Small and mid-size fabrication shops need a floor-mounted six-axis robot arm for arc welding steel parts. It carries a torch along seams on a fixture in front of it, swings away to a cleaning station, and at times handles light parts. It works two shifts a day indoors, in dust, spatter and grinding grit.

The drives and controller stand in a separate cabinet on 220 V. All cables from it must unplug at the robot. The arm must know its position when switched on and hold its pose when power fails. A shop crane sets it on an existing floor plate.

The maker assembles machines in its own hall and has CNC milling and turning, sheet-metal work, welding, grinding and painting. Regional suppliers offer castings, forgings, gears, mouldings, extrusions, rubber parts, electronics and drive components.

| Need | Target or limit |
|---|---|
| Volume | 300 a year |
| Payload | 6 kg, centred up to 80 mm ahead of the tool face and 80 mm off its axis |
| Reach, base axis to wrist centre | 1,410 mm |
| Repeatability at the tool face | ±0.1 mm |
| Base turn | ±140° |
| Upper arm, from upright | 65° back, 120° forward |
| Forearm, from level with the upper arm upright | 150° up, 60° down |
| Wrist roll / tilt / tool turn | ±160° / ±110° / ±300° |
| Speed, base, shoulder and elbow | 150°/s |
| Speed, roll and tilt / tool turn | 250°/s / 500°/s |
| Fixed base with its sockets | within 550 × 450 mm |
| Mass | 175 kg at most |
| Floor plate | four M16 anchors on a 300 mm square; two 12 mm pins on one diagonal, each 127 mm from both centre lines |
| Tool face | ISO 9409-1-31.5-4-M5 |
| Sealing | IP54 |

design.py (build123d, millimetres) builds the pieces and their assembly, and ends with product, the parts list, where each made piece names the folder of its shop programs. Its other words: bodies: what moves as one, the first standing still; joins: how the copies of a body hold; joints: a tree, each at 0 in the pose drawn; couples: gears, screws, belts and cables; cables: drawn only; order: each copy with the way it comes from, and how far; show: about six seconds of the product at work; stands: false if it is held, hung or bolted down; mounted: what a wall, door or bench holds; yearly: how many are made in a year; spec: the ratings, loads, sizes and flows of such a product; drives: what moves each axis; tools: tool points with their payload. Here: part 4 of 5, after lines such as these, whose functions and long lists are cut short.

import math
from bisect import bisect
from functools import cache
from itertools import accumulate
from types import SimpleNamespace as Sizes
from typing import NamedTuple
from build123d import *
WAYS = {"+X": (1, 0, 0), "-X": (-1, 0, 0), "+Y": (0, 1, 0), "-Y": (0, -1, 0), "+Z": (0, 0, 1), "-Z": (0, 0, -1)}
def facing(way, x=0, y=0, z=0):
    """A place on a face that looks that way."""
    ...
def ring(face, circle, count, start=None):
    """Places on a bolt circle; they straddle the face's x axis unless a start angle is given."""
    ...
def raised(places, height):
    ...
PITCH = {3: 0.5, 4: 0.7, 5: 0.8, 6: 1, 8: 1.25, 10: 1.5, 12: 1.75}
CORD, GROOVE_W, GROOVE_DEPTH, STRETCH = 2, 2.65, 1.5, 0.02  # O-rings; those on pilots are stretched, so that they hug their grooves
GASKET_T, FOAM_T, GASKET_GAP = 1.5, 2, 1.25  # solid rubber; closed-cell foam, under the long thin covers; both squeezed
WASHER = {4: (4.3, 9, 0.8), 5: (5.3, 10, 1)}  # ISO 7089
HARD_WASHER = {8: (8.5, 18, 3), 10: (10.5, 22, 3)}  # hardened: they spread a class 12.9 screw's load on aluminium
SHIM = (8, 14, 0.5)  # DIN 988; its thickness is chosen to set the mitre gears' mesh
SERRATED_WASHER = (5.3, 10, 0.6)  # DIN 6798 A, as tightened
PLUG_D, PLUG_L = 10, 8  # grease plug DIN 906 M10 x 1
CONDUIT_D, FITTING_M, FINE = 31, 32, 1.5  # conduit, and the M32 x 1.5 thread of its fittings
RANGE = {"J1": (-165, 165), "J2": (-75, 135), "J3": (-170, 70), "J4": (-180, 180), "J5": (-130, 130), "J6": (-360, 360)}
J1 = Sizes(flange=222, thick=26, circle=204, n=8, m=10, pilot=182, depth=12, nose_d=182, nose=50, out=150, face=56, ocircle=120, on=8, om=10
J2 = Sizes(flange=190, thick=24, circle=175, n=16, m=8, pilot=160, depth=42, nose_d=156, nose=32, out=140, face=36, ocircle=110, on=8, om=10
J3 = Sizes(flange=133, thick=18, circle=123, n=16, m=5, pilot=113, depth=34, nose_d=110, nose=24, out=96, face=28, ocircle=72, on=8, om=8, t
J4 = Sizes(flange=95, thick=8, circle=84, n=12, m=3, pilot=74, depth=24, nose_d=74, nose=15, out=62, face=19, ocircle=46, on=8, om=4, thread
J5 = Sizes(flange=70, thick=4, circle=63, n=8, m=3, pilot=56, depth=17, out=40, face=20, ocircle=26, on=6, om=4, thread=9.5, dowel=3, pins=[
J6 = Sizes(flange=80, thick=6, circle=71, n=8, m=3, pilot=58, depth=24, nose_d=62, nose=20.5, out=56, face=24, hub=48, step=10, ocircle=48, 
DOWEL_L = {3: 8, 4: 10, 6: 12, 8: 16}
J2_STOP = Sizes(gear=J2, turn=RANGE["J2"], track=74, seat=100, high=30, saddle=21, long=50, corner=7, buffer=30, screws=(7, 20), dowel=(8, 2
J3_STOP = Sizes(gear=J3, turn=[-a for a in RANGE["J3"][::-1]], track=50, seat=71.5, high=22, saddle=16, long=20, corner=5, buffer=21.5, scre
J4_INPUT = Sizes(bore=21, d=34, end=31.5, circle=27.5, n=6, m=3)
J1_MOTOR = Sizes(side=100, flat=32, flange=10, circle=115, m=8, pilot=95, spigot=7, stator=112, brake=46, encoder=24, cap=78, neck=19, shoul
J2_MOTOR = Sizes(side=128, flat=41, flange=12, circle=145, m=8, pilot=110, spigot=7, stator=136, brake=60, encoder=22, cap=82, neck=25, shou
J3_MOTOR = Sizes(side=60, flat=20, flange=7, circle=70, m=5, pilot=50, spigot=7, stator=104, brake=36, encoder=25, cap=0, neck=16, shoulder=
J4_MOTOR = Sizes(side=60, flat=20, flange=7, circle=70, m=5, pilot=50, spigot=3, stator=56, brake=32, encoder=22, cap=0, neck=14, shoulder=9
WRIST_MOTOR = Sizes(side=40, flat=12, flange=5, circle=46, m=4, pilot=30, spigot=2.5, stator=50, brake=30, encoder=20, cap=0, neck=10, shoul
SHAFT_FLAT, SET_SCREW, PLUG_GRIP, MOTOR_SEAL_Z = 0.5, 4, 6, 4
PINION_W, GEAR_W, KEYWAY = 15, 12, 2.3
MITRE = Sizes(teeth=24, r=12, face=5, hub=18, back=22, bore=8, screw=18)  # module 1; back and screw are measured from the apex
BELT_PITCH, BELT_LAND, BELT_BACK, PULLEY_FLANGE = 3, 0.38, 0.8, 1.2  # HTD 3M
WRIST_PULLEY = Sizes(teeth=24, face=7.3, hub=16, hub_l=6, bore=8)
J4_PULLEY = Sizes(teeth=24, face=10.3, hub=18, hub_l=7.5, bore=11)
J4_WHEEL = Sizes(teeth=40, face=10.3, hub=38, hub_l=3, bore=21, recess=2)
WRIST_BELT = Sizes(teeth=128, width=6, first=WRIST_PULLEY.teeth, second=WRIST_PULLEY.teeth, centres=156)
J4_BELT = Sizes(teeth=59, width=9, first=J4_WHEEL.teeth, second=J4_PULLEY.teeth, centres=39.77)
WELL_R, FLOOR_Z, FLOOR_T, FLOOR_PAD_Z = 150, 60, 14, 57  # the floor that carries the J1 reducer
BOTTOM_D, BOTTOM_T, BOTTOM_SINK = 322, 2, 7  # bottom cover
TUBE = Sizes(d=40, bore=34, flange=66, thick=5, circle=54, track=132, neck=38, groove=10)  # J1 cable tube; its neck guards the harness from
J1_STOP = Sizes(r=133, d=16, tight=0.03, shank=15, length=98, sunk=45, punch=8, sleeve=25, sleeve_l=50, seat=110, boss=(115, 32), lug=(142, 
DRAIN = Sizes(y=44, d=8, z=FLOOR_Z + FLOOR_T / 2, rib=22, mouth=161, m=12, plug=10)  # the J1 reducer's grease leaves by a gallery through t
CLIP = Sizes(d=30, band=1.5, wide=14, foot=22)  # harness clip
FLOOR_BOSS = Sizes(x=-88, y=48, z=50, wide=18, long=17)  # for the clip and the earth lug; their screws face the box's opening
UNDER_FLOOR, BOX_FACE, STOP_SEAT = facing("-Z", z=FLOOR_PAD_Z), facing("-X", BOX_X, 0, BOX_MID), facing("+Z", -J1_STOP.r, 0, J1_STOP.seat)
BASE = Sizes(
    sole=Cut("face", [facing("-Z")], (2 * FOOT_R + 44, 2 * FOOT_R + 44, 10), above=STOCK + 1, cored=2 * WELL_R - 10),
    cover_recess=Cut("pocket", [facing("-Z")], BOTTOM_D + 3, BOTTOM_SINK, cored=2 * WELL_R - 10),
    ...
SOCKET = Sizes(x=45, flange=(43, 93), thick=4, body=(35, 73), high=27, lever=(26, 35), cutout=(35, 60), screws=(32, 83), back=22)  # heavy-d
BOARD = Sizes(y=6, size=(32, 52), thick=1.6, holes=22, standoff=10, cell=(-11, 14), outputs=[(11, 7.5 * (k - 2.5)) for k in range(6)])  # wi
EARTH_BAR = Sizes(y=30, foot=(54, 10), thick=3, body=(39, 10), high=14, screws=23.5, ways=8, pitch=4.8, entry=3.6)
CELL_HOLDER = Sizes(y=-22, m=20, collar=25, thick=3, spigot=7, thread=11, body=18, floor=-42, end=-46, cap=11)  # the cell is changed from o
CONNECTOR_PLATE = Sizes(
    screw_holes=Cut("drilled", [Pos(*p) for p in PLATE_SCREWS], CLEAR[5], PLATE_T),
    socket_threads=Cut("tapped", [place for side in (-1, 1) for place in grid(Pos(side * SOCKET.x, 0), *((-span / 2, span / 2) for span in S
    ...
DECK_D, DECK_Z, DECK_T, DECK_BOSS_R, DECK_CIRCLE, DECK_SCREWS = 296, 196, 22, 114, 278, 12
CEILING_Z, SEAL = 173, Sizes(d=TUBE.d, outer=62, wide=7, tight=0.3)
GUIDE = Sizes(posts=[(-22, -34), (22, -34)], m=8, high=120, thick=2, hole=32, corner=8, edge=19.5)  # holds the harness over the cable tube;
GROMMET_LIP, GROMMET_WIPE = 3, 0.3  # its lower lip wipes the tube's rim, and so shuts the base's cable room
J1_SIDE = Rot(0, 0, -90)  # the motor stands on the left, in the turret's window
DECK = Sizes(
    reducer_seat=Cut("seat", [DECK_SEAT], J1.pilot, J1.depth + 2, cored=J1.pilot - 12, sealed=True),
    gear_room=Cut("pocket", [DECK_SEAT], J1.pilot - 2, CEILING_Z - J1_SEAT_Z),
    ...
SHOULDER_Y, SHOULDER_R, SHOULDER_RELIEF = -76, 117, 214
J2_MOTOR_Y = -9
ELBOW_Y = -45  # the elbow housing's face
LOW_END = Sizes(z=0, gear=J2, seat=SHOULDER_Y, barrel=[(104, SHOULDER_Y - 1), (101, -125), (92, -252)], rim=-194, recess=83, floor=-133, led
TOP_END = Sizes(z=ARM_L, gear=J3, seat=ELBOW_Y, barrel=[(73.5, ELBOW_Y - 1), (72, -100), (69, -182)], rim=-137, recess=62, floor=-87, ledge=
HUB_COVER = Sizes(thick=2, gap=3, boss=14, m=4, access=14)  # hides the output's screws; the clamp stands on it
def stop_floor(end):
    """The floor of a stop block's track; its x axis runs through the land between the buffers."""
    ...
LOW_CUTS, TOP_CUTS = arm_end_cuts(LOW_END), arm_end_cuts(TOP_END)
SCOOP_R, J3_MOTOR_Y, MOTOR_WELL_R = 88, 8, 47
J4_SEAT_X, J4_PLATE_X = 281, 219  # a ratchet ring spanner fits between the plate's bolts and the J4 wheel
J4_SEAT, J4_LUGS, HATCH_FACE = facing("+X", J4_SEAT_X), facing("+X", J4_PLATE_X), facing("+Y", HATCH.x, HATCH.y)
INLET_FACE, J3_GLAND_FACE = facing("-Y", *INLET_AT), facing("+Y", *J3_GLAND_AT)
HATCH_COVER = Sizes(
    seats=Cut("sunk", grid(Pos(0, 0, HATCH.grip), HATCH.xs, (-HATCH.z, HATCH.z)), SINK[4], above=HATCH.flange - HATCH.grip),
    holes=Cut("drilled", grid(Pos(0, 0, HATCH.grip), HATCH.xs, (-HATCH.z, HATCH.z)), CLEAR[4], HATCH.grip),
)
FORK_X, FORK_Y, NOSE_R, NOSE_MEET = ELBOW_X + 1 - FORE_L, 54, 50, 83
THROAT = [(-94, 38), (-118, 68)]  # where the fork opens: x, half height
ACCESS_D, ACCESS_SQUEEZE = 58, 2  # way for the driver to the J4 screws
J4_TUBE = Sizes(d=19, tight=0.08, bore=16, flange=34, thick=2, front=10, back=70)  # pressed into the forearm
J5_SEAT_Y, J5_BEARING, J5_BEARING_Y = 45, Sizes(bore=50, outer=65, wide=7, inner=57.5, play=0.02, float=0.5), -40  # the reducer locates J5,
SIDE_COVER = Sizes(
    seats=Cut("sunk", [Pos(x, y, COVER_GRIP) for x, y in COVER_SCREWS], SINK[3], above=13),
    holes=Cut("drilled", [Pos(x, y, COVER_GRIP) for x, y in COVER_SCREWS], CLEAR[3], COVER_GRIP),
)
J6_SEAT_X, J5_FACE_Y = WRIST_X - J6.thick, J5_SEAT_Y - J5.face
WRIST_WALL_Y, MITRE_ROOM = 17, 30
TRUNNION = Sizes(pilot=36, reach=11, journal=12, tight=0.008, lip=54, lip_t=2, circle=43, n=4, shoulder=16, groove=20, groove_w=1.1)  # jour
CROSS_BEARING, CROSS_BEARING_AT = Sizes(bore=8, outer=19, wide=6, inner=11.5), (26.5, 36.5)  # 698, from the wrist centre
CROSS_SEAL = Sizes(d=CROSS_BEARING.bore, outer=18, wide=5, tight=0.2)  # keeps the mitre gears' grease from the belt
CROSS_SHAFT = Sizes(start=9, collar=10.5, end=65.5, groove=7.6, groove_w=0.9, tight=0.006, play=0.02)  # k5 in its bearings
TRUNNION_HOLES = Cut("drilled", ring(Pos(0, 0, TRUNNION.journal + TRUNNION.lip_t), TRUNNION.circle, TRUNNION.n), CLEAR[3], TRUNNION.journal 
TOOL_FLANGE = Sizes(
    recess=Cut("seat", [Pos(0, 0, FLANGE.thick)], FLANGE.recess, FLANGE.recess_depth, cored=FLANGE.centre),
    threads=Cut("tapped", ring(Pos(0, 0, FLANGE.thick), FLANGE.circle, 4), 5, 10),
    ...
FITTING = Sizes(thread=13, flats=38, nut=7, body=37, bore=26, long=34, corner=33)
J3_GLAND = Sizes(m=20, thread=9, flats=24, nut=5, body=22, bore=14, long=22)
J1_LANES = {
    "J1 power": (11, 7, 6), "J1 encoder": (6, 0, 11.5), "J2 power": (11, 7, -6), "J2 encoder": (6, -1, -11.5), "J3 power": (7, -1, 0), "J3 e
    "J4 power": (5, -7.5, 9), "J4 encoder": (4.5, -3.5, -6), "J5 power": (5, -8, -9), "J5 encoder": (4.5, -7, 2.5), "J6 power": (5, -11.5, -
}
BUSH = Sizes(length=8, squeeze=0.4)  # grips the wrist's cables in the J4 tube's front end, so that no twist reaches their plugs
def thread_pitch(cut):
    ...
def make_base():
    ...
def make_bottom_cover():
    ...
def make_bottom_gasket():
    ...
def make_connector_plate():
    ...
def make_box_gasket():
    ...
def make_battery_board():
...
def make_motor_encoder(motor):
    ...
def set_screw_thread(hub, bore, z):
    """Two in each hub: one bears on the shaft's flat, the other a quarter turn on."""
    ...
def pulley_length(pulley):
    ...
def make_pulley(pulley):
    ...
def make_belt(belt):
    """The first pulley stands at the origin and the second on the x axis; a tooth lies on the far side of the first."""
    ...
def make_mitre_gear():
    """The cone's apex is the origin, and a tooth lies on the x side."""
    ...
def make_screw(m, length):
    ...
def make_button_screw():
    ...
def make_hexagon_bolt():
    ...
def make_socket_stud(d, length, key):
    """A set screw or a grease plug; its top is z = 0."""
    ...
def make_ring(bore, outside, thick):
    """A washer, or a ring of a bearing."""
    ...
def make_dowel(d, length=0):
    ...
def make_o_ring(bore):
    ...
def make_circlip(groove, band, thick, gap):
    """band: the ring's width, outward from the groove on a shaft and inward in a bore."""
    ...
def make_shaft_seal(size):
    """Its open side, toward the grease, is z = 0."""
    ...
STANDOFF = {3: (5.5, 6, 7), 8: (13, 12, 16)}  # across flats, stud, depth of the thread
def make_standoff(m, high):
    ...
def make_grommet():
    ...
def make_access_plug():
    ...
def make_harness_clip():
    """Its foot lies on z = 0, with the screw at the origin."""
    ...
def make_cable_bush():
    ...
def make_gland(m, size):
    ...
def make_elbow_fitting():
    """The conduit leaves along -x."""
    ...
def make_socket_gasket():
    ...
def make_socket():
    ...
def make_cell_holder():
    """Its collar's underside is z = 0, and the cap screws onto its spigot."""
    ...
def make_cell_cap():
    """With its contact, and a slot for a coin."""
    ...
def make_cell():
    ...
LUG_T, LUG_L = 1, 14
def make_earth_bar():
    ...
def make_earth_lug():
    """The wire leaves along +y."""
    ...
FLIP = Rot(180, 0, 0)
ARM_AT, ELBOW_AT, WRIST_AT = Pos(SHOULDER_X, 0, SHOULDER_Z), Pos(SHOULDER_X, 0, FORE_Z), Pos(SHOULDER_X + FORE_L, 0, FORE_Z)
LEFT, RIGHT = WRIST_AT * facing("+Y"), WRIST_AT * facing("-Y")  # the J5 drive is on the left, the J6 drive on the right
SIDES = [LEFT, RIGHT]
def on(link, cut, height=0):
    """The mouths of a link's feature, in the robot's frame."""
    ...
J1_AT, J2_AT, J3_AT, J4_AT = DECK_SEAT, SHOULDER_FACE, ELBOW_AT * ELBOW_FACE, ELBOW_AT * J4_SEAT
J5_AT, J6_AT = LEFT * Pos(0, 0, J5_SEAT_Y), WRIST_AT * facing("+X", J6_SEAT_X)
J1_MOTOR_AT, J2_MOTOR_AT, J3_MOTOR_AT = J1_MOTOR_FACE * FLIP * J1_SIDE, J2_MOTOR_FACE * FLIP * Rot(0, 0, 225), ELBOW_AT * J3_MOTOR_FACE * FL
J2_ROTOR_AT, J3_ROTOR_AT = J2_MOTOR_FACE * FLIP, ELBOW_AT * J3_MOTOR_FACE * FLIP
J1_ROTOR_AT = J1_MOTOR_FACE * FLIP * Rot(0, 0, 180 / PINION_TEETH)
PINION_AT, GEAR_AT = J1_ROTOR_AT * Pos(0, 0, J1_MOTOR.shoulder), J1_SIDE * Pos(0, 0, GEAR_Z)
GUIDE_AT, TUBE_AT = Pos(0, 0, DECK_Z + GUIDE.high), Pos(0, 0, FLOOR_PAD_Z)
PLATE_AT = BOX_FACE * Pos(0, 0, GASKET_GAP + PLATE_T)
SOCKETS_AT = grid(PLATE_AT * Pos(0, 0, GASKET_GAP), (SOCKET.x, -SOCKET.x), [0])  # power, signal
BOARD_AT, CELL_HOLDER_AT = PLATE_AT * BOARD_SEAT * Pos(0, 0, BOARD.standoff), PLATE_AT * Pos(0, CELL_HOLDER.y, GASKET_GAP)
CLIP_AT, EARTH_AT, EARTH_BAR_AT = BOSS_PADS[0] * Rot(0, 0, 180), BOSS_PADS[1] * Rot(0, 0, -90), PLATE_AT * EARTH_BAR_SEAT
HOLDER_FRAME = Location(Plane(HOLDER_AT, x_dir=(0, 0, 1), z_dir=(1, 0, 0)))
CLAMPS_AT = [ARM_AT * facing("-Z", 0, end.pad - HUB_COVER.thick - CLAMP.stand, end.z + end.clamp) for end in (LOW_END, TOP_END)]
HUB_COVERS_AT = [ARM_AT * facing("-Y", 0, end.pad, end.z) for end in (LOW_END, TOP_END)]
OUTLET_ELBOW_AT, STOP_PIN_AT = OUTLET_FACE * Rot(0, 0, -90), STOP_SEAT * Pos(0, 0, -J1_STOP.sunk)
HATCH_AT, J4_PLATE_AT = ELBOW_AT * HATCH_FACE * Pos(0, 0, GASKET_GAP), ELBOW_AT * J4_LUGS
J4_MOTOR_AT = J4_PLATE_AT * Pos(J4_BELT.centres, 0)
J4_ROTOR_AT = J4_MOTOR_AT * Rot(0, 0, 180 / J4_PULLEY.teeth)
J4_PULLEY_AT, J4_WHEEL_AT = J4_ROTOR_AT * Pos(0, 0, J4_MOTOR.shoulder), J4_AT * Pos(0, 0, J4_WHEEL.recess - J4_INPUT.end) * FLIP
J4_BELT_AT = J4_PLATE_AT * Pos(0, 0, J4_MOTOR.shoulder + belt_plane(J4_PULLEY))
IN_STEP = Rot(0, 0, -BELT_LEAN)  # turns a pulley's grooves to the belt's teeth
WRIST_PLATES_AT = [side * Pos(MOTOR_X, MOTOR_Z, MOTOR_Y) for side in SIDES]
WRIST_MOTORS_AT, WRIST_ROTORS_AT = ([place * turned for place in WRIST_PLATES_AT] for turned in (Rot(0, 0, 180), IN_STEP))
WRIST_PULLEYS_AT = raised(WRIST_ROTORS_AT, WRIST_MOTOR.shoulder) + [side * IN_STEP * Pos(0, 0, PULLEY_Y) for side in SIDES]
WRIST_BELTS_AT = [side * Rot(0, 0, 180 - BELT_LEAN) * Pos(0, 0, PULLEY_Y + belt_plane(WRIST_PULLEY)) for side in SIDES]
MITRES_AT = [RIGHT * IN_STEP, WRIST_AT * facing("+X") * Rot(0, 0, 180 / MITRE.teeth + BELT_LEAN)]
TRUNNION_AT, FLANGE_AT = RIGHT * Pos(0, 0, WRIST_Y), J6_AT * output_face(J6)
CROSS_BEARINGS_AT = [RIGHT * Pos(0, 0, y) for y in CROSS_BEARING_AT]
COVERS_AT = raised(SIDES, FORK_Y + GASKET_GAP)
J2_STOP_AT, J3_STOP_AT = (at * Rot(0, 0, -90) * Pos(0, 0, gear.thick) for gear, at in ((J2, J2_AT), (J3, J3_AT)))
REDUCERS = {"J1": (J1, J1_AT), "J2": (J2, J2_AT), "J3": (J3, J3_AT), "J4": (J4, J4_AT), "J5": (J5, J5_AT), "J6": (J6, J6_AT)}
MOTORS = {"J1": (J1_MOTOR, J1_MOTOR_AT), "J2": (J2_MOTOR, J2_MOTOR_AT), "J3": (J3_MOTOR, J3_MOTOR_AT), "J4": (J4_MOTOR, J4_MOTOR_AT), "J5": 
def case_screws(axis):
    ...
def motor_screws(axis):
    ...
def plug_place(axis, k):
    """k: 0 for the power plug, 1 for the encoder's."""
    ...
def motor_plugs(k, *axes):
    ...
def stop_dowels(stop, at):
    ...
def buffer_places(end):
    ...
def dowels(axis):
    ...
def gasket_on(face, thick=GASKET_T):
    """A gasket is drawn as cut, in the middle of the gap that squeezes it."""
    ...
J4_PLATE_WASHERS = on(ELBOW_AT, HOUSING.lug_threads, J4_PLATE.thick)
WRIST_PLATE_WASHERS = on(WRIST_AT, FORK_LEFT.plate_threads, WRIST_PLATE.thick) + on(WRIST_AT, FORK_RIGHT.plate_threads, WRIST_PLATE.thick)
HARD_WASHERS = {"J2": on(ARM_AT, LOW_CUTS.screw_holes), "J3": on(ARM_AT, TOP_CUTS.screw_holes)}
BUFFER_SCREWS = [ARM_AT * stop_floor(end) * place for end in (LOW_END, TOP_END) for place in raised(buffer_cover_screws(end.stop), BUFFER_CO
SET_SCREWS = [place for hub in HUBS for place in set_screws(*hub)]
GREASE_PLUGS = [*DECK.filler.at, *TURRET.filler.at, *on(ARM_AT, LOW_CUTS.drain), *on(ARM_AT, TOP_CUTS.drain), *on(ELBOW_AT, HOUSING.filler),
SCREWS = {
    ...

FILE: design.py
    "J4 motor screw": ("elbow", J4_MOTOR.m, 12, motor_screws("J4")),
    "J4 wheel screw": ("J4 input", J4_INPUT.m, 20, ring(J4_WHEEL_AT * Pos(0, 0, pulley_length(J4_WHEEL)), J4_INPUT.circle, J4_INPUT.n)),
    "Elbow cover screw": ("elbow", 4, 12, on(HATCH_AT, HATCH_COVER.holes)),
    "Wrist motor screw": ("forearm", WRIST_MOTOR.m, 10, motor_screws("J5") + motor_screws("J6")),
    "Wrist plate screw": ("forearm", 4, 12, raised(WRIST_PLATE_WASHERS, WASHER[4][2])),
    "J5 case screw": ("forearm", J5.m, 10, case_screws("J5")),
    "J5 output screw": ("wrist", J5.om, 16, ring(WRIST_AT * facing("-Y", 0, WRIST_WALL_Y), J5.ocircle, J5.on)),
    "Trunnion screw": ("wrist", 3, 20, on(TRUNNION_AT, TRUNNION_HOLES)),
    "J6 case screw": ("wrist", J6.m, 8, case_screws("J6")),
    "Flange screw": ("flange", J6.om, 16, on(FLANGE_AT, TOOL_FLANGE.screw_holes)),

    "Side cover screw": ("forearm", 3, 10, [place for at in COVERS_AT for place in on(at, SIDE_COVER.holes)]),
}

# O-rings: body, bore as fitted, place
O_RINGS = {
    "Cable tube O-ring": ("base", TUBE.d - 2 * GROOVE_DEPTH, TUBE_AT * Pos(0, 0, TUBE.groove)),
    "Trunnion O-ring": ("wrist", TRUNNION.pilot - 2 * GROOVE_DEPTH, TRUNNION_AT * Pos(0, 0, PILOT_SEAL_Z)),
    "J6 case O-ring": ("wrist", J6.pilot - 2 * GROOVE_DEPTH, J6_AT * Pos(0, 0, PILOT_SEAL_Z)),
}
for axis, case_on, output_on in (("J1", "turret", "base"), ("J2", "turret", "upper arm"), ("J3", "elbow", "upper arm")):
    (gear, gear_at), (motor, motor_at) = REDUCERS[axis], MOTORS[axis]
    O_RINGS[f"{axis} case O-ring"] = (case_on, gear.pilot - 2 * GROOVE_DEPTH, gear_at * Pos(0, 0, PILOT_SEAL_Z))
    O_RINGS[f"{axis} output O-ring"] = (output_on, gear.seal - CORD, gear_at * Pos(0, 0, gear.face - GROOVE_DEPTH / 2))
    O_RINGS[f"{axis} motor O-ring"] = (case_on, motor.pilot - 2 * GROOVE_DEPTH, motor_at * Pos(0, 0, MOTOR_SEAL_Z))


def screws(name):
    _, m, length, places = SCREWS[name]
    return [place * make_screw(m, length) for place in places]


def o_ring(name):
    _, bore, place = O_RINGS[name]
    return place * make_o_ring(bore)


if __name__ == "__main__":
    clamp_body, clamp_cap, wrist_plate = make_clamp_body(), make_clamp_cap(), make_wrist_motor_plate()
    side_cover, side_gasket = make_side_cover(), make_side_gasket()
    assembly = Compound(children=[
        Pos(0, 0, 0) * make_base(),  # Base-1
        gasket_on(facing("-Z", z=BOTTOM_SINK), FOAM_T) * make_bottom_gasket(),  # Bottom gasket-1
        facing("-Z", z=BOTTOM_SINK - GASKET_GAP) * make_bottom_cover(),  # Bottom cover-1
        *[place * make_button_screw() for place in raised(BASE.cover_threads.at, GASKET_GAP + BOTTOM_T)],  # Bottom cover screw
        gasket_on(BOX_FACE) * make_box_gasket(),  # Box gasket-1
        PLATE_AT * make_connector_plate(),  # Connector plate-1
        *screws("Connector plate screw"),  # Connector plate screw
        *[gasket_on(place) * make_socket_gasket() for place in raised(SOCKETS_AT, -GASKET_GAP)],  # Socket gasket
        SOCKETS_AT[0] * make_socket(),  # Power socket-1
        SOCKETS_AT[1] * make_socket(),  # Signal socket-1
        *screws("Socket screw"),  # Socket screw
        *[place * make_standoff(3, BOARD.standoff) for place in on(PLATE_AT, CONNECTOR_PLATE.board_threads)],  # Board standoff
        BOARD_AT * make_battery_board(),  # Battery board-1
        *screws("Board screw"),  # Board screw
        EARTH_BAR_AT * make_earth_bar(),  # Earth bar-1
        *screws("Earth bar screw"),  # Earth bar screw
        gasket_on(PLATE_AT * Pos(0, CELL_HOLDER.y)) * make_ring(CELL_HOLDER.m, CELL_HOLDER.collar, GASKET_T),  # Cell holder gasket-1
        CELL_HOLDER_AT * make_cell_holder(),  # Cell holder-1
        CELL_HOLDER_AT * Pos(0, 0, CELL_HOLDER.floor) * make_cell(),  # Encoder cell-1
        CELL_HOLDER_AT * Pos(0, 0, CELL_HOLDER.thick) * make_cell_cap(),  # Cell cap-1
        EARTH_AT * make_earth_lug(),  # Earth lug-1
        EARTH_AT * Pos(0, 0, LUG_T) * make_ring(*SERRATED_WASHER),  # Earth washer-1
        *screws("Earth screw"),  # Earth screw
        CLIP_AT * make_harness_clip(),  # Harness clip-1
        *screws("Clip screw"),  # Clip screw
        TUBE_AT * make_j1_cable_tube(),  # J1 cable tube-1
        o_ring("Cable tube O-ring"),  # Cable tube O-ring-1
        *screws("Cable tube screw"),  # Cable tube screw
        *[place * make_socket_stud(PLUG_D, PLUG_L, 5) for place in GREASE_PLUGS],  # Grease plug
        BASE.drain_thread.at[0] * make_socket_stud(DRAIN.m, DRAIN.plug, 6),  # Drain plug-1
        STOP_PIN_AT * make_j1_stop_pin(),  # J1 stop pin-1
        STOP_SEAT * make_ring(J1_STOP.shank - 0.4, J1_STOP.sleeve, J1_STOP.sleeve_l),  # J1 stop sleeve-1
        J1_AT * make_reducer_case(J1),  # J1 reducer case-1
        J1_AT * make_reducer_output(J1),  # J1 reducer output-1
        J1_SIDE * J1_AT * make_j1_reducer_input(),  # J1 reducer input-1
        o_ring("J1 case O-ring"),  # J1 case O-ring-1
        o_ring("J1 output O-ring"),  # J1 output O-ring-1
        *screws("J1 case screw"),  # J1 case screw
        *screws("J1 output screw"),  # J1 output screw
        *[place * make_dowel(8) for place in dowels("J1") + raised(DECK.dowel.at, -DOWEL_L[8] / 2) + dowels("J2")],  # Dowel 8
        GEAR_AT * make_centre_gear(),  # Centre gear-1
        *screws("Centre gear screw"),  # Centre gear screw
        Pos(0, 0, 0) * make_j1_gear_housing(),  # J1 gear housing-1
        Pos(0, 0, CEILING_Z + 0.5) * make_shaft_seal(SEAL),  # J1 shaft seal-1
        J1_MOTOR_AT * make_motor_stator(J1_MOTOR),  # J1 motor stator-1
        J1_ROTOR_AT * make_motor_rotor(J1_MOTOR),  # J1 motor rotor-1
        J1_MOTOR_AT * make_motor_brake(J1_MOTOR),  # J1 motor brake-1
        J1_MOTOR_AT * make_motor_encoder(J1_MOTOR),  # J1 motor encoder-1
        o_ring("J1 motor O-ring"),  # J1 motor O-ring-1
        *screws("J1 motor screw"),  # J1 motor screw
        PINION_AT * make_j1_pinion(),  # J1 pinion-1
        PINION_AT * Pos(0, 0, PINION_W) * make_pinion_cap(),  # Pinion cap-1
        *screws("Pinion screw"),  # Pinion screw
        *[place * make_standoff(GUIDE.m, GUIDE.high) for place in DECK.guide_threads.at],  # Guide standoff
        GUIDE_AT * make_harness_guide(),  # Harness guide-1
        GUIDE_AT * make_grommet(),  # Harness grommet-1
        *screws("Guide screw"),  # Guide screw
        Pos(0, 0, 0) * make_turret(),  # Turret-1
        *screws("Turret screw"),  # Turret screw
        J2_AT * make_reducer_case(J2),  # J2 reducer case-1
        J2_AT * make_reducer_output(J2),  # J2 reducer output-1
        J2_AT * make_input_gear(J2, J2_MOTOR, J2_MOTOR_Y - SHOULDER_Y),  # J2 reducer input-1
        o_ring("J2 case O-ring"),  # J2 case O-ring-1
        o_ring("J2 output O-ring"),  # J2 output O-ring-1
        *screws("J2 case screw"),  # J2 case screw
        *screws("J2 output screw"),  # J2 output screw
        *[place * make_ring(*HARD_WASHER[J2.om]) for place in HARD_WASHERS["J2"]],  # J2 output washer
        *screws("J2 draw bolt"),  # J2 draw bolt
        *stop_dowels(J2_STOP, J2_STOP_AT),  # J2 stop dowel
        *[place * make_j2_buffer() for place in buffer_places(LOW_END)],  # J2 buffer
        ARM_AT * stop_floor(LOW_END) * make_j2_buffer_cover(),  # J2 buffer cover-1
        J2_STOP_AT * make_j2_stop_block(),  # J2 stop block-1
        *screws("J2 stop screw"),  # J2 stop screw
        J2_MOTOR_AT * make_motor_stator(J2_MOTOR),  # J2 motor stator-1
        J2_ROTOR_AT * make_motor_rotor(J2_MOTOR),  # J2 motor rotor-1
        J2_MOTOR_AT * make_motor_brake(J2_MOTOR),  # J2 motor brake-1
        J2_MOTOR_AT * make_motor_encoder(J2_MOTOR),  # J2 motor encoder-1
        o_ring("J2 motor O-ring"),  # J2 motor O-ring-1
        *screws("J2 motor screw"),  # J2 motor screw
        *motor_plugs(0, "J1", "J2"),  # Power plug
        *motor_plugs(1, "J1", "J2"),  # Encoder plug
        OUTLET_ELBOW_AT * make_elbow_fitting(),  # Conduit elbow-1
        HOLDER_FRAME * make_holder_foot(),  # Holder foot-1
        HOLDER_FRAME * make_holder_cap(),  # Holder cap-1
        *screws("Holder screw"),  # Holder screw
        ARM_AT * make_upper_arm(),  # Upper arm-1
        HUB_COVERS_AT[0] * make_j2_hub_cover(),  # J2 hub cover-1
        HUB_COVERS_AT[1] * make_j3_hub_cover(),  # J3 hub cover-1
        *[place * make_button_screw() for place in on(ARM_AT, LOW_CUTS.cover_threads, HUB_COVER.thick)],  # Hub cover screw
        *[place * clamp_body for place in CLAMPS_AT],  # Clamp body
        *[place * clamp_cap for place in CLAMPS_AT],  # Clamp cap
        *screws("Clamp screw"),  # Clamp screw
        ELBOW_AT * make_elbow_housing(),  # Elbow housing-1
        J3_AT * make_reducer_case(J3),  # J3 reducer case-1
        J3_AT * make_reducer_output(J3),  # J3 reducer output-1
        J3_AT * make_input_gear(J3, J3_MOTOR, J3_MOTOR_Y - ELBOW_Y),  # J3 reducer input-1
        o_ring("J3 case O-ring"),  # J3 case O-ring-1
        o_ring("J3 output O-ring"),  # J3 output O-ring-1
        *screws("J3 case screw"),  # J3 case screw
        *screws("J3 output screw"),  # J3 output screw
        *[place * make_ring(*HARD_WASHER[J3.om]) for place in HARD_WASHERS["J3"]],  # J3 output washer
        *screws("J3 draw bolt"),  # J3 draw bolt
        *stop_dowels(J3_STOP, J3_STOP_AT),  # J3 stop dowel
        *[place * make_j3_buffer() for place in buffer_places(TOP_END)],  # J3 buffer
        ARM_AT * stop_floor(TOP_END) * make_j3_buffer_cover(),  # J3 buffer cover-1
        *[place * make_button_screw() for place in BUFFER_SCREWS],  # Buffer cover screw
        dowels("J3")[0] * make_dowel(J3.dowel),  # Dowel 6-1
        J3_STOP_AT * make_j3_stop_block(),  # J3 stop block-1
        *screws("J3 stop screw"),  # J3 stop screw
        J3_MOTOR_AT * make_motor_stator(J3_MOTOR),  # J3 motor stator-1
        J3_ROTOR_AT * make_motor_rotor(J3_MOTOR),  # J3 motor rotor-1
        J3_MOTOR_AT * make_motor_brake(J3_MOTOR),  # J3 motor brake-1
        J3_MOTOR_AT * make_motor_encoder(J3_MOTOR),  # J3 motor encoder-1
        o_ring("J3 motor O-ring"),  # J3 motor O-ring-1
        *screws("J3 motor screw"),  # J3 motor screw
        ELBOW_AT * INLET_FACE * make_gland(FITTING_M, FITTING),  # Conduit gland-1
        ELBOW_AT * J3_GLAND_FACE * make_gland(J3_GLAND.m, J3_GLAND),  # J3 cable gland-1
        J4_PLATE_AT * make_j4_motor_plate(),  # J4 motor plate-1
        *[place * make_ring(*WASHER[5]) for place in J4_PLATE_WASHERS],  # J4 plate washer
        *[place * make_hexagon_bolt() for place in raised(J4_PLATE_WASHERS, WASHER[5][2])],  # J4 plate bolt
        J4_MOTOR_AT * make_motor_stator(J4_MOTOR),  # J4 motor stator-1
        J4_ROTOR_AT * make_motor_rotor(J4_MOTOR),  # J4 motor rotor-1
        J4_MOTOR_AT * make_motor_brake(J4_MOTOR),  # J4 motor brake-1
        J4_MOTOR_AT * make_motor_encoder(J4_MOTOR),  # J4 motor encoder-1
        *screws("J4 motor screw"),  # J4 motor screw
        *motor_plugs(0, "J3", "J4", "J5", "J6"),  # Small plug
        *motor_plugs(1, "J3", "J4", "J5", "J6"),  # Small encoder plug
        J4_PULLEY_AT * make_pulley(J4_PULLEY),  # J4 motor pulley-1
        J4_WHEEL_AT * make_pulley(J4_WHEEL),  # J4 wheel-1
        *screws("J4 wheel screw"),  # J4 wheel screw
        J4_BELT_AT * make_belt(J4_BELT),  # J4 belt-1
        J4_AT * make_reducer_case(J4),  # J4 reducer case-1
        J4_AT * make_reducer_output(J4),  # J4 reducer output-1
        J4_AT * make_j4_reducer_input(),  # J4 reducer input-1
        *screws("J4 case screw"),  # J4 case screw
        *screws("J4 output screw"),  # J4 output screw
        *[place * make_dowel(4) for place in dowels("J4") + dowels("J6")],  # Dowel 4
        J4_AT * output_face(J4) * make_j4_cable_tube(),  # J4 cable tube-1
        J4_AT * output_face(J4) * Pos(0, 0, J4_TUBE.front - BUSH.length) * make_cable_bush(),  # Cable bush-1
        gasket_on(ELBOW_AT * HATCH_FACE) * make_elbow_gasket(),  # Elbow gasket-1
        HATCH_AT * make_elbow_cover(),  # Elbow cover-1
        *screws("Elbow cover screw"),  # Elbow cover screw
        WRIST_AT * make_forearm(),  # Forearm-1
        WRIST_AT * facing("+X", THROAT[0][0]) * make_access_plug(),  # Access plug-1
        *[place * wrist_plate for place in WRIST_PLATES_AT],  # Wrist motor plate
        *[place * make_ring(*WASHER[4]) for place in WRIST_PLATE_WASHERS],  # Wrist plate washer
        *screws("Wrist plate screw"),  # Wrist plate screw
        *[place * make_motor_stator(WRIST_MOTOR) for place in WRIST_MOTORS_AT],  # Wrist motor stator
        *[place * make_motor_rotor(WRIST_MOTOR) for place in WRIST_ROTORS_AT],  # Wrist motor rotor
        *[place * make_motor_brake(WRIST_MOTOR) for place in WRIST_MOTORS_AT],  # Wrist motor brake
        *[place * make_motor_encoder(WRIST_MOTOR) for place in WRIST_MOTORS_AT],  # Wrist motor encoder
        *screws("Wrist motor screw"),  # Wrist motor screw
        *[place * make_pulley(WRIST_PULLEY) for place in WRIST_PULLEYS_AT],  # Wrist pulley
        *[place * make_belt(WRIST_BELT) for place in WRIST_BELTS_AT],  # Wrist belt
        *[place * make_socket_stud(SET_SCREW, SET_SCREW, 2) for place in SET_SCREWS],  # Set screw
        *[gasket_on(place, FOAM_T) * side_gasket for place in raised(SIDES, FORK_Y)],  # Side gasket
        *[place * side_cover for place in COVERS_AT],  # Side cover
        *screws("Side cover screw"),  # Side cover screw
        WRIST_AT * make_wrist_body(),  # Wrist body-1
        J5_AT * make_reducer_case(J5),  # J5 reducer case-1
        J5_AT * make_reducer_output(J5),  # J5 reducer output-1
        J5_AT * IN_STEP * make_j5_reducer_input(),  # J5 reducer input-1
        *screws("J5 case screw"),  # J5 case screw
        *screws("J5 output screw"),  # J5 output screw
        dowels("J5")[0] * make_dowel(J5.dowel),  # Dowel 3-1
        TRUNNION_AT * make_wrist_trunnion(),  # Wrist trunnion-1
        *screws("Trunnion screw"),  # Trunnion screw
        o_ring("Trunnion O-ring"),  # Trunnion O-ring-1
        TRUNNION_AT * Pos(0, 0, TRUNNION.journal + TRUNNION.lip_t - CROSS_SEAL.wide) * make_shaft_seal(CROSS_SEAL),  # Cross shaft seal-1
        RIGHT * Pos(0, 0, -J5_BEARING_Y) * make_ring(J5_BEARING.bore, J5_BEARING.inner, J5_BEARING.wide),  # J5 bearing inner ring-1
        RIGHT * Pos(0, 0, -J5_BEARING_Y) * make_ring(J5_BEARING.inner + 0.1, J5_BEARING.outer, J5_BEARING.wide),  # J5 bearing outer ring-1
        MITRES_AT[0] * make_cross_shaft(),  # Cross shaft-1
        *[place * make_ring(CROSS_BEARING.bore, CROSS_BEARING.inner, CROSS_BEARING.wide) for place in CROSS_BEARINGS_AT],  # Cross bearing inner ring
        *[place * make_ring(CROSS_BEARING.inner + 0.1, CROSS_BEARING.outer, CROSS_BEARING.wide) for place in CROSS_BEARINGS_AT],  # Cross bearing outer ring
        CROSS_BEARINGS_AT[0] * Pos(0, 0, CROSS_BEARING.wide) * make_bearing_spacer(),  # Bearing spacer-1
        CROSS_BEARINGS_AT[1] * Pos(0, 0, CROSS_BEARING.wide) * make_circlip(CROSS_SHAFT.groove, 1.5, 0.8, 1.8),  # Shaft circlip-1
        CROSS_BEARINGS_AT[0] * FLIP * make_circlip(TRUNNION.groove, -2.2, 1, 5),  # Bore circlip-1
        *[place * make_mitre_gear() for place in MITRES_AT],  # Mitre gear
        *[place * make_ring(*SHIM) for place in raised(MITRES_AT, MITRE.back)],  # Mitre shim
        J6_AT * make_reducer_case(J6),  # J6 reducer case-1
        J6_AT * make_reducer_output(J6),  # J6 reducer output-1
        MITRES_AT[1] * Pos(0, 0, J6_SEAT_X) * make_j6_reducer_input(),  # J6 reducer input-1
        *screws("J6 case screw"),  # J6 case screw
        o_ring("J6 case O-ring"),  # J6 case O-ring-1
        FLANGE_AT * make_tool_flange(),  # Tool flange-1
        *screws("Flange screw"),  # Flange screw
    ])


# ================================================================ Product
PALE, DARK, BLACK = "#c3cfd4 paint", "#26292b paint", "#1c1c1e paint"


def point(place):
    return [round(v, 3) + 0 for v in (place.position if isinstance(place, Location) else place)]


def copies(name, count=None):
    return [f"{name}-{k + 1}" for k in range(count or len(SCREWS[name][3]))]


def thread(male, d, pitch, place, length):
    return {"male": male, "d": d, "pitch": pitch, "from": point(place), "to": point(place * Pos(0, 0, -length))}


def threads(*cuts):
    return [thread(False, cut.size, thread_pitch(cut), place, cut.depth) for cut in cuts for place in cut.at]


def bought(name, material, finish, grams, **more):
    return {"bought": name, "material": material, "finish": finish, "grams": grams, **more}


def reducer_pieces(axis, name, grams, finish="steel", input_threads=()):
    gear = REDUCERS[axis][0]
    tapped = [[], threads(output_threads(gear)), threads(*input_threads)]
    return {f"{axis} reducer {part}": bought(f"{name}, faces drilled to order", "steel", finish, g, threads=t) for part, g, t in zip(("case", "output", "input"), grams, tapped)}


def motor_pieces(prefix, motor, name, grams):
    ends = list(accumulate((motor.stator, motor.brake, motor.encoder)))
    stubs = [[thread(True, plug_thread(plug[2]), 1, plug_seat(motor, plug) * FLIP, PLUG_GRIP) for plug in plugs_between(motor, *span)] for span in zip(ends, ends[1:])]
    parts = zip(("stator", "rotor", "brake", "encoder"), (BLACK, "ground steel", BLACK, BLACK), grams, ([], threads(shaft_thread(motor)) if motor.key else [], *stubs))
    return {f"{prefix} motor {part}": bought(f"AC servo motor {name}, with 24 V brake and 17-bit multi-turn absolute encoder", "steel", finish, g, threads=t) for part, finish, g, t in parts}


def plug_piece(name, plug, grams):
    return bought(f"{name}, with cable clamp", "zinc", "black plastic", grams, threads=[thread(False, plug_thread(plug[2]), 1, FLIP, PLUG_GRIP + 0.5)])


def standoff_piece(m, high, material, finish, grams):
    flats, stud, deep = STANDOFF[m]
    both = [thread(True, m, PITCH[m], Location(), stud), thread(False, m, PITCH[m], Pos(0, 0, high), deep)]
    return bought(f"{material} spacer post M{m} x {high}, stud {stud}, {flats} across flats", material, finish, grams, threads=both)


def o_ring_piece(name):
    """One on a face lies in its groove as sold; one on a pilot is drawn as stretched."""
    bore = O_RINGS[name][1]
    if "output" in name:
        return {"bought": f"ORING {bore:g}x{CORD}"}
    return bought(f"O-ring {round(bore / (1 + STRETCH))} x {CORD}, NBR 70 Shore A", "rubber NBR", "black rubber", round(bore / 80, 1))


def hard_washer_piece(m, grams):
    return bought("hardened plain washer for M{}, {:g} x {:g} x {:g}, 45 HRC".format(m, *HARD_WASHER[m]), "steel", "blackened steel", grams)


def stop_dowel_piece(stop, grams):
    return bought("hardened dowel pin {} m6 x {}, steel, ISO 8734".format(*stop.dowel), "steel", "ground steel", grams)


def shaft_seal_piece(size, grams):
    return bought(f"rotary shaft seal {size.d} x {size.outer} x {size.wide}, type A, nbr", "rubber NBR", "black rubber", grams)


def pulley_piece(pulley, grams):
    tapped = [] if pulley is J4_WHEEL else threads(set_screw_thread(pulley.hub, pulley.bore, pulley.hub_l / 2))
    return bought(f"timing pulley HTD 3M, {pulley.teeth} teeth, flanged, bore {pulley.bore}", "aluminium", "aluminium", grams, threads=tapped)


def belt_piece(belt, grams):
    return bought(f"timing belt HTD 3M, {belt.width} wide, endless, {belt.teeth * BELT_PITCH} long, {belt.teeth} teeth", "rubber", "black rubber", grams, flexible=True)


def fitting_piece(name, m, size, grams):
    return bought(name, "PA6", "black plastic", grams, threads=[thread(True, m, FINE, Location(), size.thread)])


# The upper arm, the elbow housing and the forearm are ordered in temper T6: the foundry hardens them before they are machined.
MADE = {
    "Base": ("cast iron", DARK),
    "Bottom cover": ("mild steel S235", DARK),
    "Bottom gasket": ("foam", "black rubber"),
    "Connector plate": ("aluminium 5052-H32", DARK),
    "Box gasket": ("rubber NBR", "black rubber"),
    "Battery board": ("FR4", "green plastic"),
    "J1 cable tube": ("steel C45", "steel"),
    "J1 gear housing": ("cast iron", "cast iron"),
    "Centre gear": ("case-hardening steel 16MnCr5", "steel"),
    "J1 pinion": ("case-hardening steel 16MnCr5", "steel"),
    "Pinion cap": ("mild steel S235", "zinc steel"),
    "Harness guide": ("mild steel S235", "zinc steel"),
    "Turret": ("ductile iron", PALE),
    "Holder foot": ("acetal (POM)", "black plastic"),
    "Holder cap": ("acetal (POM)", "black plastic"),
    "Upper arm": ("aluminium A356", PALE),
    "J2 stop block": ("steel C45", "steel"),
    "J3 stop block": ("steel C45", "steel"),
    "Clamp body": ("acetal (POM)", "black plastic"),
    "Clamp cap": ("acetal (POM)", "black plastic"),
    "Elbow housing": ("aluminium A356", PALE),
    "Elbow cover": ("aluminium A356", PALE),
    "Elbow gasket": ("rubber NBR", "black rubber"),
    "J4 motor plate": ("mild steel S235", "zinc steel"),
    "J4 cable tube": ("acetal (POM)", "white plastic"),
    "Forearm": ("aluminium A356", PALE),
    "Side cover": ("aluminium A356", PALE),
    "Side gasket": ("foam", "black rubber"),
    "Wrist motor plate": ("mild steel S235", "zinc steel"),
    "Wrist body": ("aluminium 6061-T6", PALE),
    "Wrist trunnion": ("steel C45", "steel"),
    "Bearing spacer": ("steel C45", "steel"),
    "Cross shaft": ("steel C45", "steel"),
    "Tool flange": ("steel C45", "blackened steel"),
    "J1 stop pin": ("alloy steel 42CrMo4", "steel"),
    "J2 buffer": ("TPU", "black plastic"),
    "J3 buffer": ("TPU", "black plastic"),
    "J2 hub cover": ("mild steel S235", PALE),
    "J3 hub cover": ("mild steel S235", PALE),
    "J2 buffer cover": ("mild steel S235", PALE),
    "J3 buffer cover": ("mild steel S235", PALE),
}
CELL_HOLDER_NAME = f"panel holder for one AA cell, M{CELL_HOLDER.m} x {FINE}, with sealed screw cap, spring contact and two leads, IP67"
BOUGHT = {
    **reducer_pieces("J1", "hollow cycloidal reducer, size 50, 32.54 to 1, 490 N m, with main bearings and input hub", (6300, 7400, 900), input_threads=[HUB_THREADS]),
    **reducer_pieces("J2", "cycloidal reducer, size 40, 121 to 1, 412 N m, with main bearings and input gear", (3200, 5700, 400)),
    **reducer_pieces("J3", "cycloidal reducer, size 25, 126 to 1, 245 N m, with main bearings and input gear", (1400, 2250, 150)),
    **reducer_pieces("J4", "strain wave reducer, hollow unit 20, 50 to 1, 25 N m, with crossed roller bearing", (520, 720, 100), input_threads=[J4_INPUT_THREADS]),

    **reducer_pieces("J5", "strain wave reducer, flat unit 17, 80 to 1, 15 N m, with input shaft and crossed roller bearing", (220, 220, 20)),
    **reducer_pieces("J6", "strain wave reducer, unit 17, 50 to 1, 16 N m, with input shaft and crossed roller bearing", (250, 450, 50), "blackened steel"),
    **motor_pieces("J1", J1_MOTOR, "1.5 kW, 220 V, 4.77 N m, frame 100, sealed keyed shaft to order", (3000, 1400, 1100, 300)),
    **motor_pieces("J2", J2_MOTOR, "2 kW, 220 V, 6.37 N m, frame 130, sealed keyed shaft", (4600, 2300, 1700, 400)),
    **motor_pieces("J3", J3_MOTOR, "600 W, 220 V, 1.91 N m, frame 60, sealed keyed shaft", (1150, 450, 400, 100)),
    **motor_pieces("J4", J4_MOTOR, "200 W, 220 V, 0.64 N m, frame 60, flatted shaft to order", (550, 220, 350, 80)),
    **motor_pieces("Wrist", WRIST_MOTOR, "100 W, 220 V, 0.32 N m, frame 40, flatted shaft to order", (300, 110, 190, 50)),
    "Power plug": plug_piece("keyed circular plug, 4 poles of 40 A and 2 for the brake, 630 V", J2_MOTOR.plugs[0], 120),
    "Encoder plug": plug_piece("keyed circular plug, 9 poles, shielded", J2_MOTOR.plugs[1], 40),
    "Small plug": plug_piece("keyed circular servo plug M15, 4 poles of 14 A, 630 V, and 2 for the brake", J4_MOTOR.plugs[0], 32),
    "Small encoder plug": plug_piece("keyed circular plug M12, 8 poles, 30 V, shielded", J4_MOTOR.plugs[1], 18),
    "Power socket": bought("heavy-duty panel connector, size 10B, modular: 9 crimp poles of 40 A, 12 of 10 A and earth, 400 V, motors", "aluminium", BLACK, 240),
    "Signal socket": bought("heavy-duty panel connector, size 10B, 42 crimp poles of 10 A, shielded, encoders and brakes", "aluminium", BLACK, 210),
    "Socket gasket": bought(f"flat gasket for a size 10B panel connector, NBR, {GASKET_T} thick", "rubber", "black rubber", 3),
    "Cell holder": bought(CELL_HOLDER_NAME, "PA6", "black plastic", 12, threads=[thread(True, CELL_HOLDER.m, FINE, Location(), CELL_HOLDER.thread), thread(True, CELL_HOLDER.m, FINE, Pos(0, 0, CELL_HOLDER.thick) * FLIP, CELL_HOLDER.spigot)]),
    "Cell cap": bought(CELL_HOLDER_NAME, "PA6", "black plastic", 4, threads=[thread(False, CELL_HOLDER.m, FINE, FLIP, CELL_HOLDER.spigot + 0.5)]),
    "Cell holder gasket": bought(f"flat sealing ring {CELL_HOLDER.m} x {CELL_HOLDER.collar} x {GASKET_T}, NBR", "rubber", "black rubber", 0.3),
    "Encoder cell": bought("primary lithium cell ER14505, 3.6 V 2.4 Ah", "steel", "blue plastic", 18),
    "Cable bush": bought(f"slit sealing insert {J4_TUBE.bore} x {BUSH.length} for four cables", "rubber", "black rubber", 1.5),
    "Earth lug": bought("earthing eyelet for 2.5 mm2, M5", "copper", "tinned copper", 1),
    "Earth washer": bought("serrated lock washer DIN 6798 A, M5", "spring steel", "zinc steel", 0.3),
    "Earth bar": bought(f"earth terminal bar, {EARTH_BAR.ways} spring-clamp ways for 0.25 to 2.5 mm2", "brass", "brass", 35),
    "Harness clip": bought(f"P-clip {CLIP.d} mm, band {CLIP.wide} wide, rubber-lined steel, M5", "steel", "zinc steel", 23),
    "Harness grommet": bought(f"slit rubber grommet for twelve cables, for a {GUIDE.hole} mm square hole, {GUIDE.thick} mm panel", "rubber", "black rubber", 8),
    "Access plug": bought(f"rubber blanking plug for a {ACCESS_D} mm hole", "rubber", "grey rubber", 16),
    "Board standoff": standoff_piece(3, BOARD.standoff, "brass", "brass", 2),
    "Guide standoff": standoff_piece(GUIDE.m, GUIDE.high, "steel", "zinc steel", 135),
    "Grease plug": bought("taper screw plug DIN906 M10x1, steel, hexagon socket 5", "steel", "blackened steel", 4, threads=[thread(True, PLUG_D, 1, Location(), PLUG_L)]),
    "Drain plug": bought("taper screw plug DIN906 M12x1.5, steel, hexagon socket 6", "steel", "blackened steel", 7, threads=[thread(True, DRAIN.m, FINE, Location(), DRAIN.plug)]),
    "J1 shaft seal": shaft_seal_piece(SEAL, 16),
    "Cross shaft seal": shaft_seal_piece(CROSS_SEAL, 2),
    "Mitre shim": bought("shim ring {} x {} x {}, steel, DIN 988".format(*SHIM), "steel", "steel", 0.4),
    "J2 output washer": hard_washer_piece(J2.om, 7),
    "J3 output washer": hard_washer_piece(J3.om, 4.7),
    "J2 stop dowel": stop_dowel_piece(J2_STOP, 7.8),
    "J3 stop dowel": stop_dowel_piece(J3_STOP, 3.5),
    "J1 stop sleeve": bought(f"polyurethane bush {J1_STOP.shank} x {J1_STOP.sleeve} x {J1_STOP.sleeve_l}, 90 Shore A", "rubber", "black rubber", 22),
    "Conduit elbow": fitting_piece("swivel elbow fitting M32 x 1.5 for conduit 31, IP66", FITTING_M, FITTING, 45),
    "Conduit gland": fitting_piece("straight fitting M32 x 1.5 for conduit 31, with slit sealing insert for eight cables, IP66", FITTING_M, FITTING, 28),
    "J3 cable gland": fitting_piece("cable gland M20 x 1.5 for two cables", J3_GLAND.m, J3_GLAND, 10),
    "J4 motor pulley": pulley_piece(J4_PULLEY, 16),
    "J4 wheel": pulley_piece(J4_WHEEL, 30),
    "Wrist pulley": pulley_piece(WRIST_PULLEY, 13),
    "J4 belt": belt_piece(J4_BELT, 4),
    "Wrist belt": belt_piece(WRIST_BELT, 6),
    "Mitre gear": bought(f"mitre gear, module 1, {MITRE.teeth} teeth, hardened, bore {MITRE.bore}", "steel", "steel", 24, threads=threads(set_screw_thread(MITRE.hub, MITRE.bore, MITRE.screw))),
    "J5 bearing inner ring": bought("ball bearing 6810-2RS, 50 x 65 x 7", "bearing steel", "ground steel", 24),
    "J5 bearing outer ring": bought("ball bearing 6810-2RS, 50 x 65 x 7", "bearing steel", "ground steel", 28),
    "Cross bearing inner ring": {"bought": "BEARING 698"},
    "Cross bearing outer ring": {"bought": "BEARING 698"},
    "Shaft circlip": bought("shaft circlip DIN 471 8 x 0.8, groove 7.6 x 0.9", "spring steel", "blackened steel", 0.2, flexible=True),
    "Bore circlip": bought("bore circlip DIN 472 19 x 1, groove 20 x 1.1", "spring steel", "blackened steel", 0.8, flexible=True),
    "Bottom cover screw": {"bought": "ISO7380 M4x10"},
    "Hub cover screw": {"bought": "ISO7380 M4x10", "finish": "steel"},
    "Buffer cover screw": {"bought": "ISO7380 M4x10", "finish": "steel"},
    "J4 plate bolt": {"bought": "ISO4017 M5x12"},  # hexagon head: a spanner reaches it through the hatch to set the belt
    "Set screw": {"bought": f"ISO4026 M{SET_SCREW}x{SET_SCREW}", "finish": "blackened steel"},
    "J4 plate washer": {"bought": "ISO7089 M5"},
    "Wrist plate washer": {"bought": "ISO7089 M4"},
    **{f"Dowel {d}": {"bought": f"ISO2338 {d}x{length}"} for d, length in DOWEL_L.items()},
    **{name: {"bought": f"ISO4762 M{m}x{length}", "finish": "steel" if name == "Side cover screw" else "blackened steel"} for name, (_, m, length, _) in SCREWS.items()},
    **{name: o_ring_piece(name) for name in O_RINGS},
}


def unit(name, parts, copy=1):
    return [f"{name} {part}-{copy}" for part in parts.split()]


HOUSED, MOTOR, REDUCER = "stator brake encoder", "stator rotor brake encoder", "case output input"
J2_WASHERS, J3_WASHERS, HUB_COVER_SCREWS = copies("J2 output washer", J2.on), copies("J3 output washer", J3.on), copies("Hub cover screw", len(LOW_END.cover))
BUFFERS = [*copies("J2 buffer", 2), *copies("J3 buffer", 2), "J2 buffer cover-1", "J3 buffer cover-1", *copies("Buffer cover screw", len(BUFFER_SCREWS))]


def hub_screws(k):
    """The set screws of the k-th hub."""
    return copies("Set screw", 2 * k)[-2:]


BODIES = {
    "base": ["Base-1", "J1 reducer output-1", "Dowel 8-1", "Drain plug-1", "J1 stop pin-1", "J1 stop sleeve-1"],
    "turret": [
        "Turret-1", "J1 gear housing-1", "J1 reducer case-1", "J1 shaft seal-1", "Dowel 8-2", "J2 stop block-1", *copies("J2 stop dowel", 2), "Grease plug-1", "Grease plug-2",
        *unit("J1 motor", HOUSED), *unit("J2 motor", HOUSED), *copies("Power plug", 2), *copies("Encoder plug", 2), "J2 reducer case-1",
        *copies("Guide standoff", 2), "Harness guide-1", "Harness grommet-1", "Conduit elbow-1", "Holder foot-1", "Holder cap-1",
    ],
    "J1 input": ["J1 reducer input-1", "Centre gear-1"],
    "J1 rotor": ["J1 motor rotor-1", "J1 pinion-1", "Pinion cap-1"],
    "upper arm": [
        "Upper arm-1", "J2 reducer output-1", "J3 reducer output-1", "Dowel 8-3", "Dowel 6-1", *J2_WASHERS, *J3_WASHERS, *copies("Grease plug", 5)[2:],
        *BUFFERS, "J2 hub cover-1", "J3 hub cover-1", *HUB_COVER_SCREWS, *copies("Clamp body", 2), *copies("Clamp cap", 2),
    ],
    "J2 rotor": ["J2 motor rotor-1", "J2 reducer input-1"],
    "elbow": [
        "Elbow housing-1", "J3 reducer case-1", "J3 stop block-1", *copies("J3 stop dowel", 2), "Grease plug-6", *unit("J3 motor", HOUSED), *copies("Small plug", 2), *copies("Small encoder plug", 2), "Conduit gland-1", "J3 cable gland-1",
        "J4 reducer case-1", "J4 motor plate-1", *copies("J4 plate washer", 2), *copies("J4 plate bolt", 2), *unit("J4 motor", HOUSED), "J4 belt-1", "Elbow gasket-1", "Elbow cover-1",
    ],
    "J3 rotor": ["J3 motor rotor-1", "J3 reducer input-1"],
    "J4 input": ["J4 reducer input-1", "J4 wheel-1"],
    "J4 rotor": ["J4 motor rotor-1", "J4 motor pulley-1", *hub_screws(7)],
    "forearm": [
        "Forearm-1", "J4 reducer output-1", "Dowel 4-1", "J4 cable tube-1", "Cable bush-1", "Access plug-1", *copies("Wrist motor plate", 2), *copies("Wrist plate washer", 4),
        *unit("Wrist motor", HOUSED), *unit("Wrist motor", HOUSED, 2), *copies("Small plug", 4)[2:], *copies("Small encoder plug", 4)[2:],
        *copies("Wrist belt", 2), *copies("Side gasket", 2), *copies("Side cover", 2), "J5 reducer case-1", "J5 bearing outer ring-1",
    ],
    "J5 input": ["J5 reducer input-1", "Wrist pulley-3", *hub_screws(3)],
    "J5 rotor": ["Wrist motor rotor-1", "Wrist pulley-1", *hub_screws(1)],
    "wrist": [
        "Wrist body-1", "J5 reducer output-1", "Dowel 3-1", "Wrist trunnion-1", "J5 bearing inner ring-1", *copies("Cross bearing outer ring", 2), "Bearing spacer-1", "Bore circlip-1",
        "Cross shaft seal-1", "Grease plug-7", "Grease plug-8", "J6 reducer case-1",
    ],
    "J6 input": ["J6 reducer input-1", "Mitre shim-2", "Mitre gear-2", *hub_screws(6)],
    "cross shaft": ["Cross shaft-1", "Mitre shim-1", "Mitre gear-1", *hub_screws(5), "Wrist pulley-4", *hub_screws(4), *copies("Cross bearing inner ring", 2), "Shaft circlip-1"],
    "J6 rotor": ["Wrist motor rotor-2", "Wrist pulley-2", *hub_screws(2)],
    "flange": ["Tool flange-1", "J6 reducer output-1", "Dowel 4-2"],
}
for name, (body, *_) in SCREWS.items():
    BODIES[body] += copies(name)
for name, (body, *_) in O_RINGS.items():
    BODIES[body] += copies(name, 1)


def hinge(name, on_body, at, way, moves=None):
    joint = {"name": name, "type": "hinge", "on": on_body, "moves": moves or name, "at": point(at), "axis": list(WAYS[way])}
    return {**joint, "range": list(RANGE[name])} if name in RANGE else joint


def geared(follows, axis, ratio):
    return {"follows": follows, "drive": axis, "ratio": ratio, "between": unit(f"{axis} reducer", "input output"), "unit": True}


def drive(axis, motor, rated, peak, speed, copy=1, **more):
    return {"joint": axis, "by": unit(f"{motor} motor", "stator rotor", copy), "rated": rated, "peak": peak, "speed": speed, "brake": True, **more}


# ---------------------------------------------------------------- Cables
def bent(body, corners, radius):
    """The points and directions of a run of straight lengths and arcs."""
    corners = [Vector(*corner) for corner in corners]
    ways = [(b - a).normalized() for a, b in zip(corners, corners[1:])]
    run = [(corners[0], ways[0])]
    for corner, before, after in zip(corners[1:], ways, ways[1:]):
        reach = radius * math.tan(math.radians(before.get_angle(after)) / 2)
        run += [(corner - before * reach, before), (corner + after * reach, after)]
    run.append((corners[-1], ways[-1]))
    return [[body, point(at), point(way)] for k, (at, way) in enumerate(run) if not k or (at - run[k - 1][0]).length > 2]


def via(body, at, way):
    return [[body, point(at), point(Vector(*WAYS.get(way, way)).normalized())]]


def beside(run, offset):
    """The run of one cable of a bundle: it starts at this offset from the bundle's middle and keeps its place in it."""
    out, offset, before = [], Vector(*offset), Vector(*run[0][2])
    for body, at, way in run:
        if (normal := before.cross(Vector(*way))).length > 0.01:
            offset = offset.rotate(Axis((0, 0, 0), normal), before.get_angle(Vector(*way)))
        out, before = [*out, [body, point(Vector(*at) + offset), way]], Vector(*way)
    return out


def backward(run):
    return [[body, at, point(-Vector(*way))] for body, at, way in run[::-1]]


def into_plug(body, axis, k):
    seat, length = plug_place(axis, k), MOTORS[axis][0].plugs[k][3]
    return via(body, seat * Pos(0, 0, length), tuple(-seat.z_axis.direction))


def plug_end(axis, k):
    return Vector(*into_plug("", axis, k)[0][1])


def cable(d, through, finish="black rubber"):
    return {"d": d, "finish": finish, "through": through}


def lead(axis, k):
    return f"{axis} {'encoder' if k else 'power'}"


def motor_cable(axis, k, through):
    return cable(J1_LANES[lead(axis, k)][0], through, "green rubber" if k else "orange rubber")


# From the clip the harness lies in a loose loop over the bottom cover, then rises free through the J1 tube to the grommet: J1 twists 650 mm of it.
# Between the clip and the sockets lies a service loop: the connector plate draws out 120 mm with all its cables on.
LOOP_X, LOOP_Z, GROMMET_TOP = FLOOR_BOSS.x - CLIP.band - CLIP.d / 2, FLOOR_BOSS.z - CLIP.foot, DECK_Z + GUIDE.high + GUIDE.thick + GROMMET_LIP
LOOP_R, TWIST_LOOP, SERVICE_LOOP = 40, 95, -62
LOOP_CORNERS = [(-2, 0), (TWIST_LOOP, 0), (TWIST_LOOP, TWIST_LOOP), (LOOP_X, TWIST_LOOP), (LOOP_X, SERVICE_LOOP), (LOOP_X - 2 * LOOP_R, SERVICE_LOOP), (LOOP_X - 2 * LOOP_R, SERVICE_LOOP + LOOP_R)]
BASE_LOOP = bent("base", [(*LOOP_CORNERS[0], FLOOR_PAD_Z + 15), *((x, y, LOOP_Z) for x, y in LOOP_CORNERS)], LOOP_R)
SOCKET_POLES = {"J1": (-7, -2), "J2": (7, -2), "J3": (-7, 11), "J4": (-7, 24), "J5": (7, 11), "J6": (7, 24)}
# From the gland the wrist's cables lie in a loose loop in the elbow, then run free through the J4 tube to the bush: J4 twists 520 mm of them.
ELBOW_LOOP = [(J4_SEAT_X + J4.face - J4_TUBE.back - 4, 0, 0), (188, 0, 0), (162, -12, -40), (96, -6, -40), (96, 20, 34), (15, 20, 37), (15, -22, 37), (130, -26, 3), (130, -48, 3)]
J4_LEADS_X = 84


def socket_end(axis, k):
    return SOCKETS_AT[k] * Pos(*SOCKET_POLES[axis], -SOCKET.back)


def from_socket(axis, k):
    d, x, y = J1_LANES[lead(axis, k)]
    start, loop = socket_end(axis, k).position, backward(beside(BASE_LOOP, (x, y, 0)))
    end, behind = Vector(*loop[0][1]), start + Vector(36, 0, 0)
    if k:
        tail = bent("base", [start, behind, (behind.X, y + 15, behind.Z), (end.X, y + 15, end.Z), end], 3.2 * d)[:-1]
    else:
        tail = via("base", start, "+X")
    return [*tail, *loop, *via("turret", (x, y, GROMMET_TOP - 12), "+Z")]


def from_grommet(axis, k, z, corners, radius):
    """Up from the grommet to this height, and on round these corners."""
    _, x, y = J1_LANES[lead(axis, k)]
    return from_socket(axis, k) + bent("turret", [(x, y, GROMMET_TOP), (x, y, z), *corners], radius)


def to_j1(k, rise):
    end = plug_end("J1", k)
    return from_grommet("J1", k, end.Z + rise, [end + Vector(0, 0, rise), end], 35)
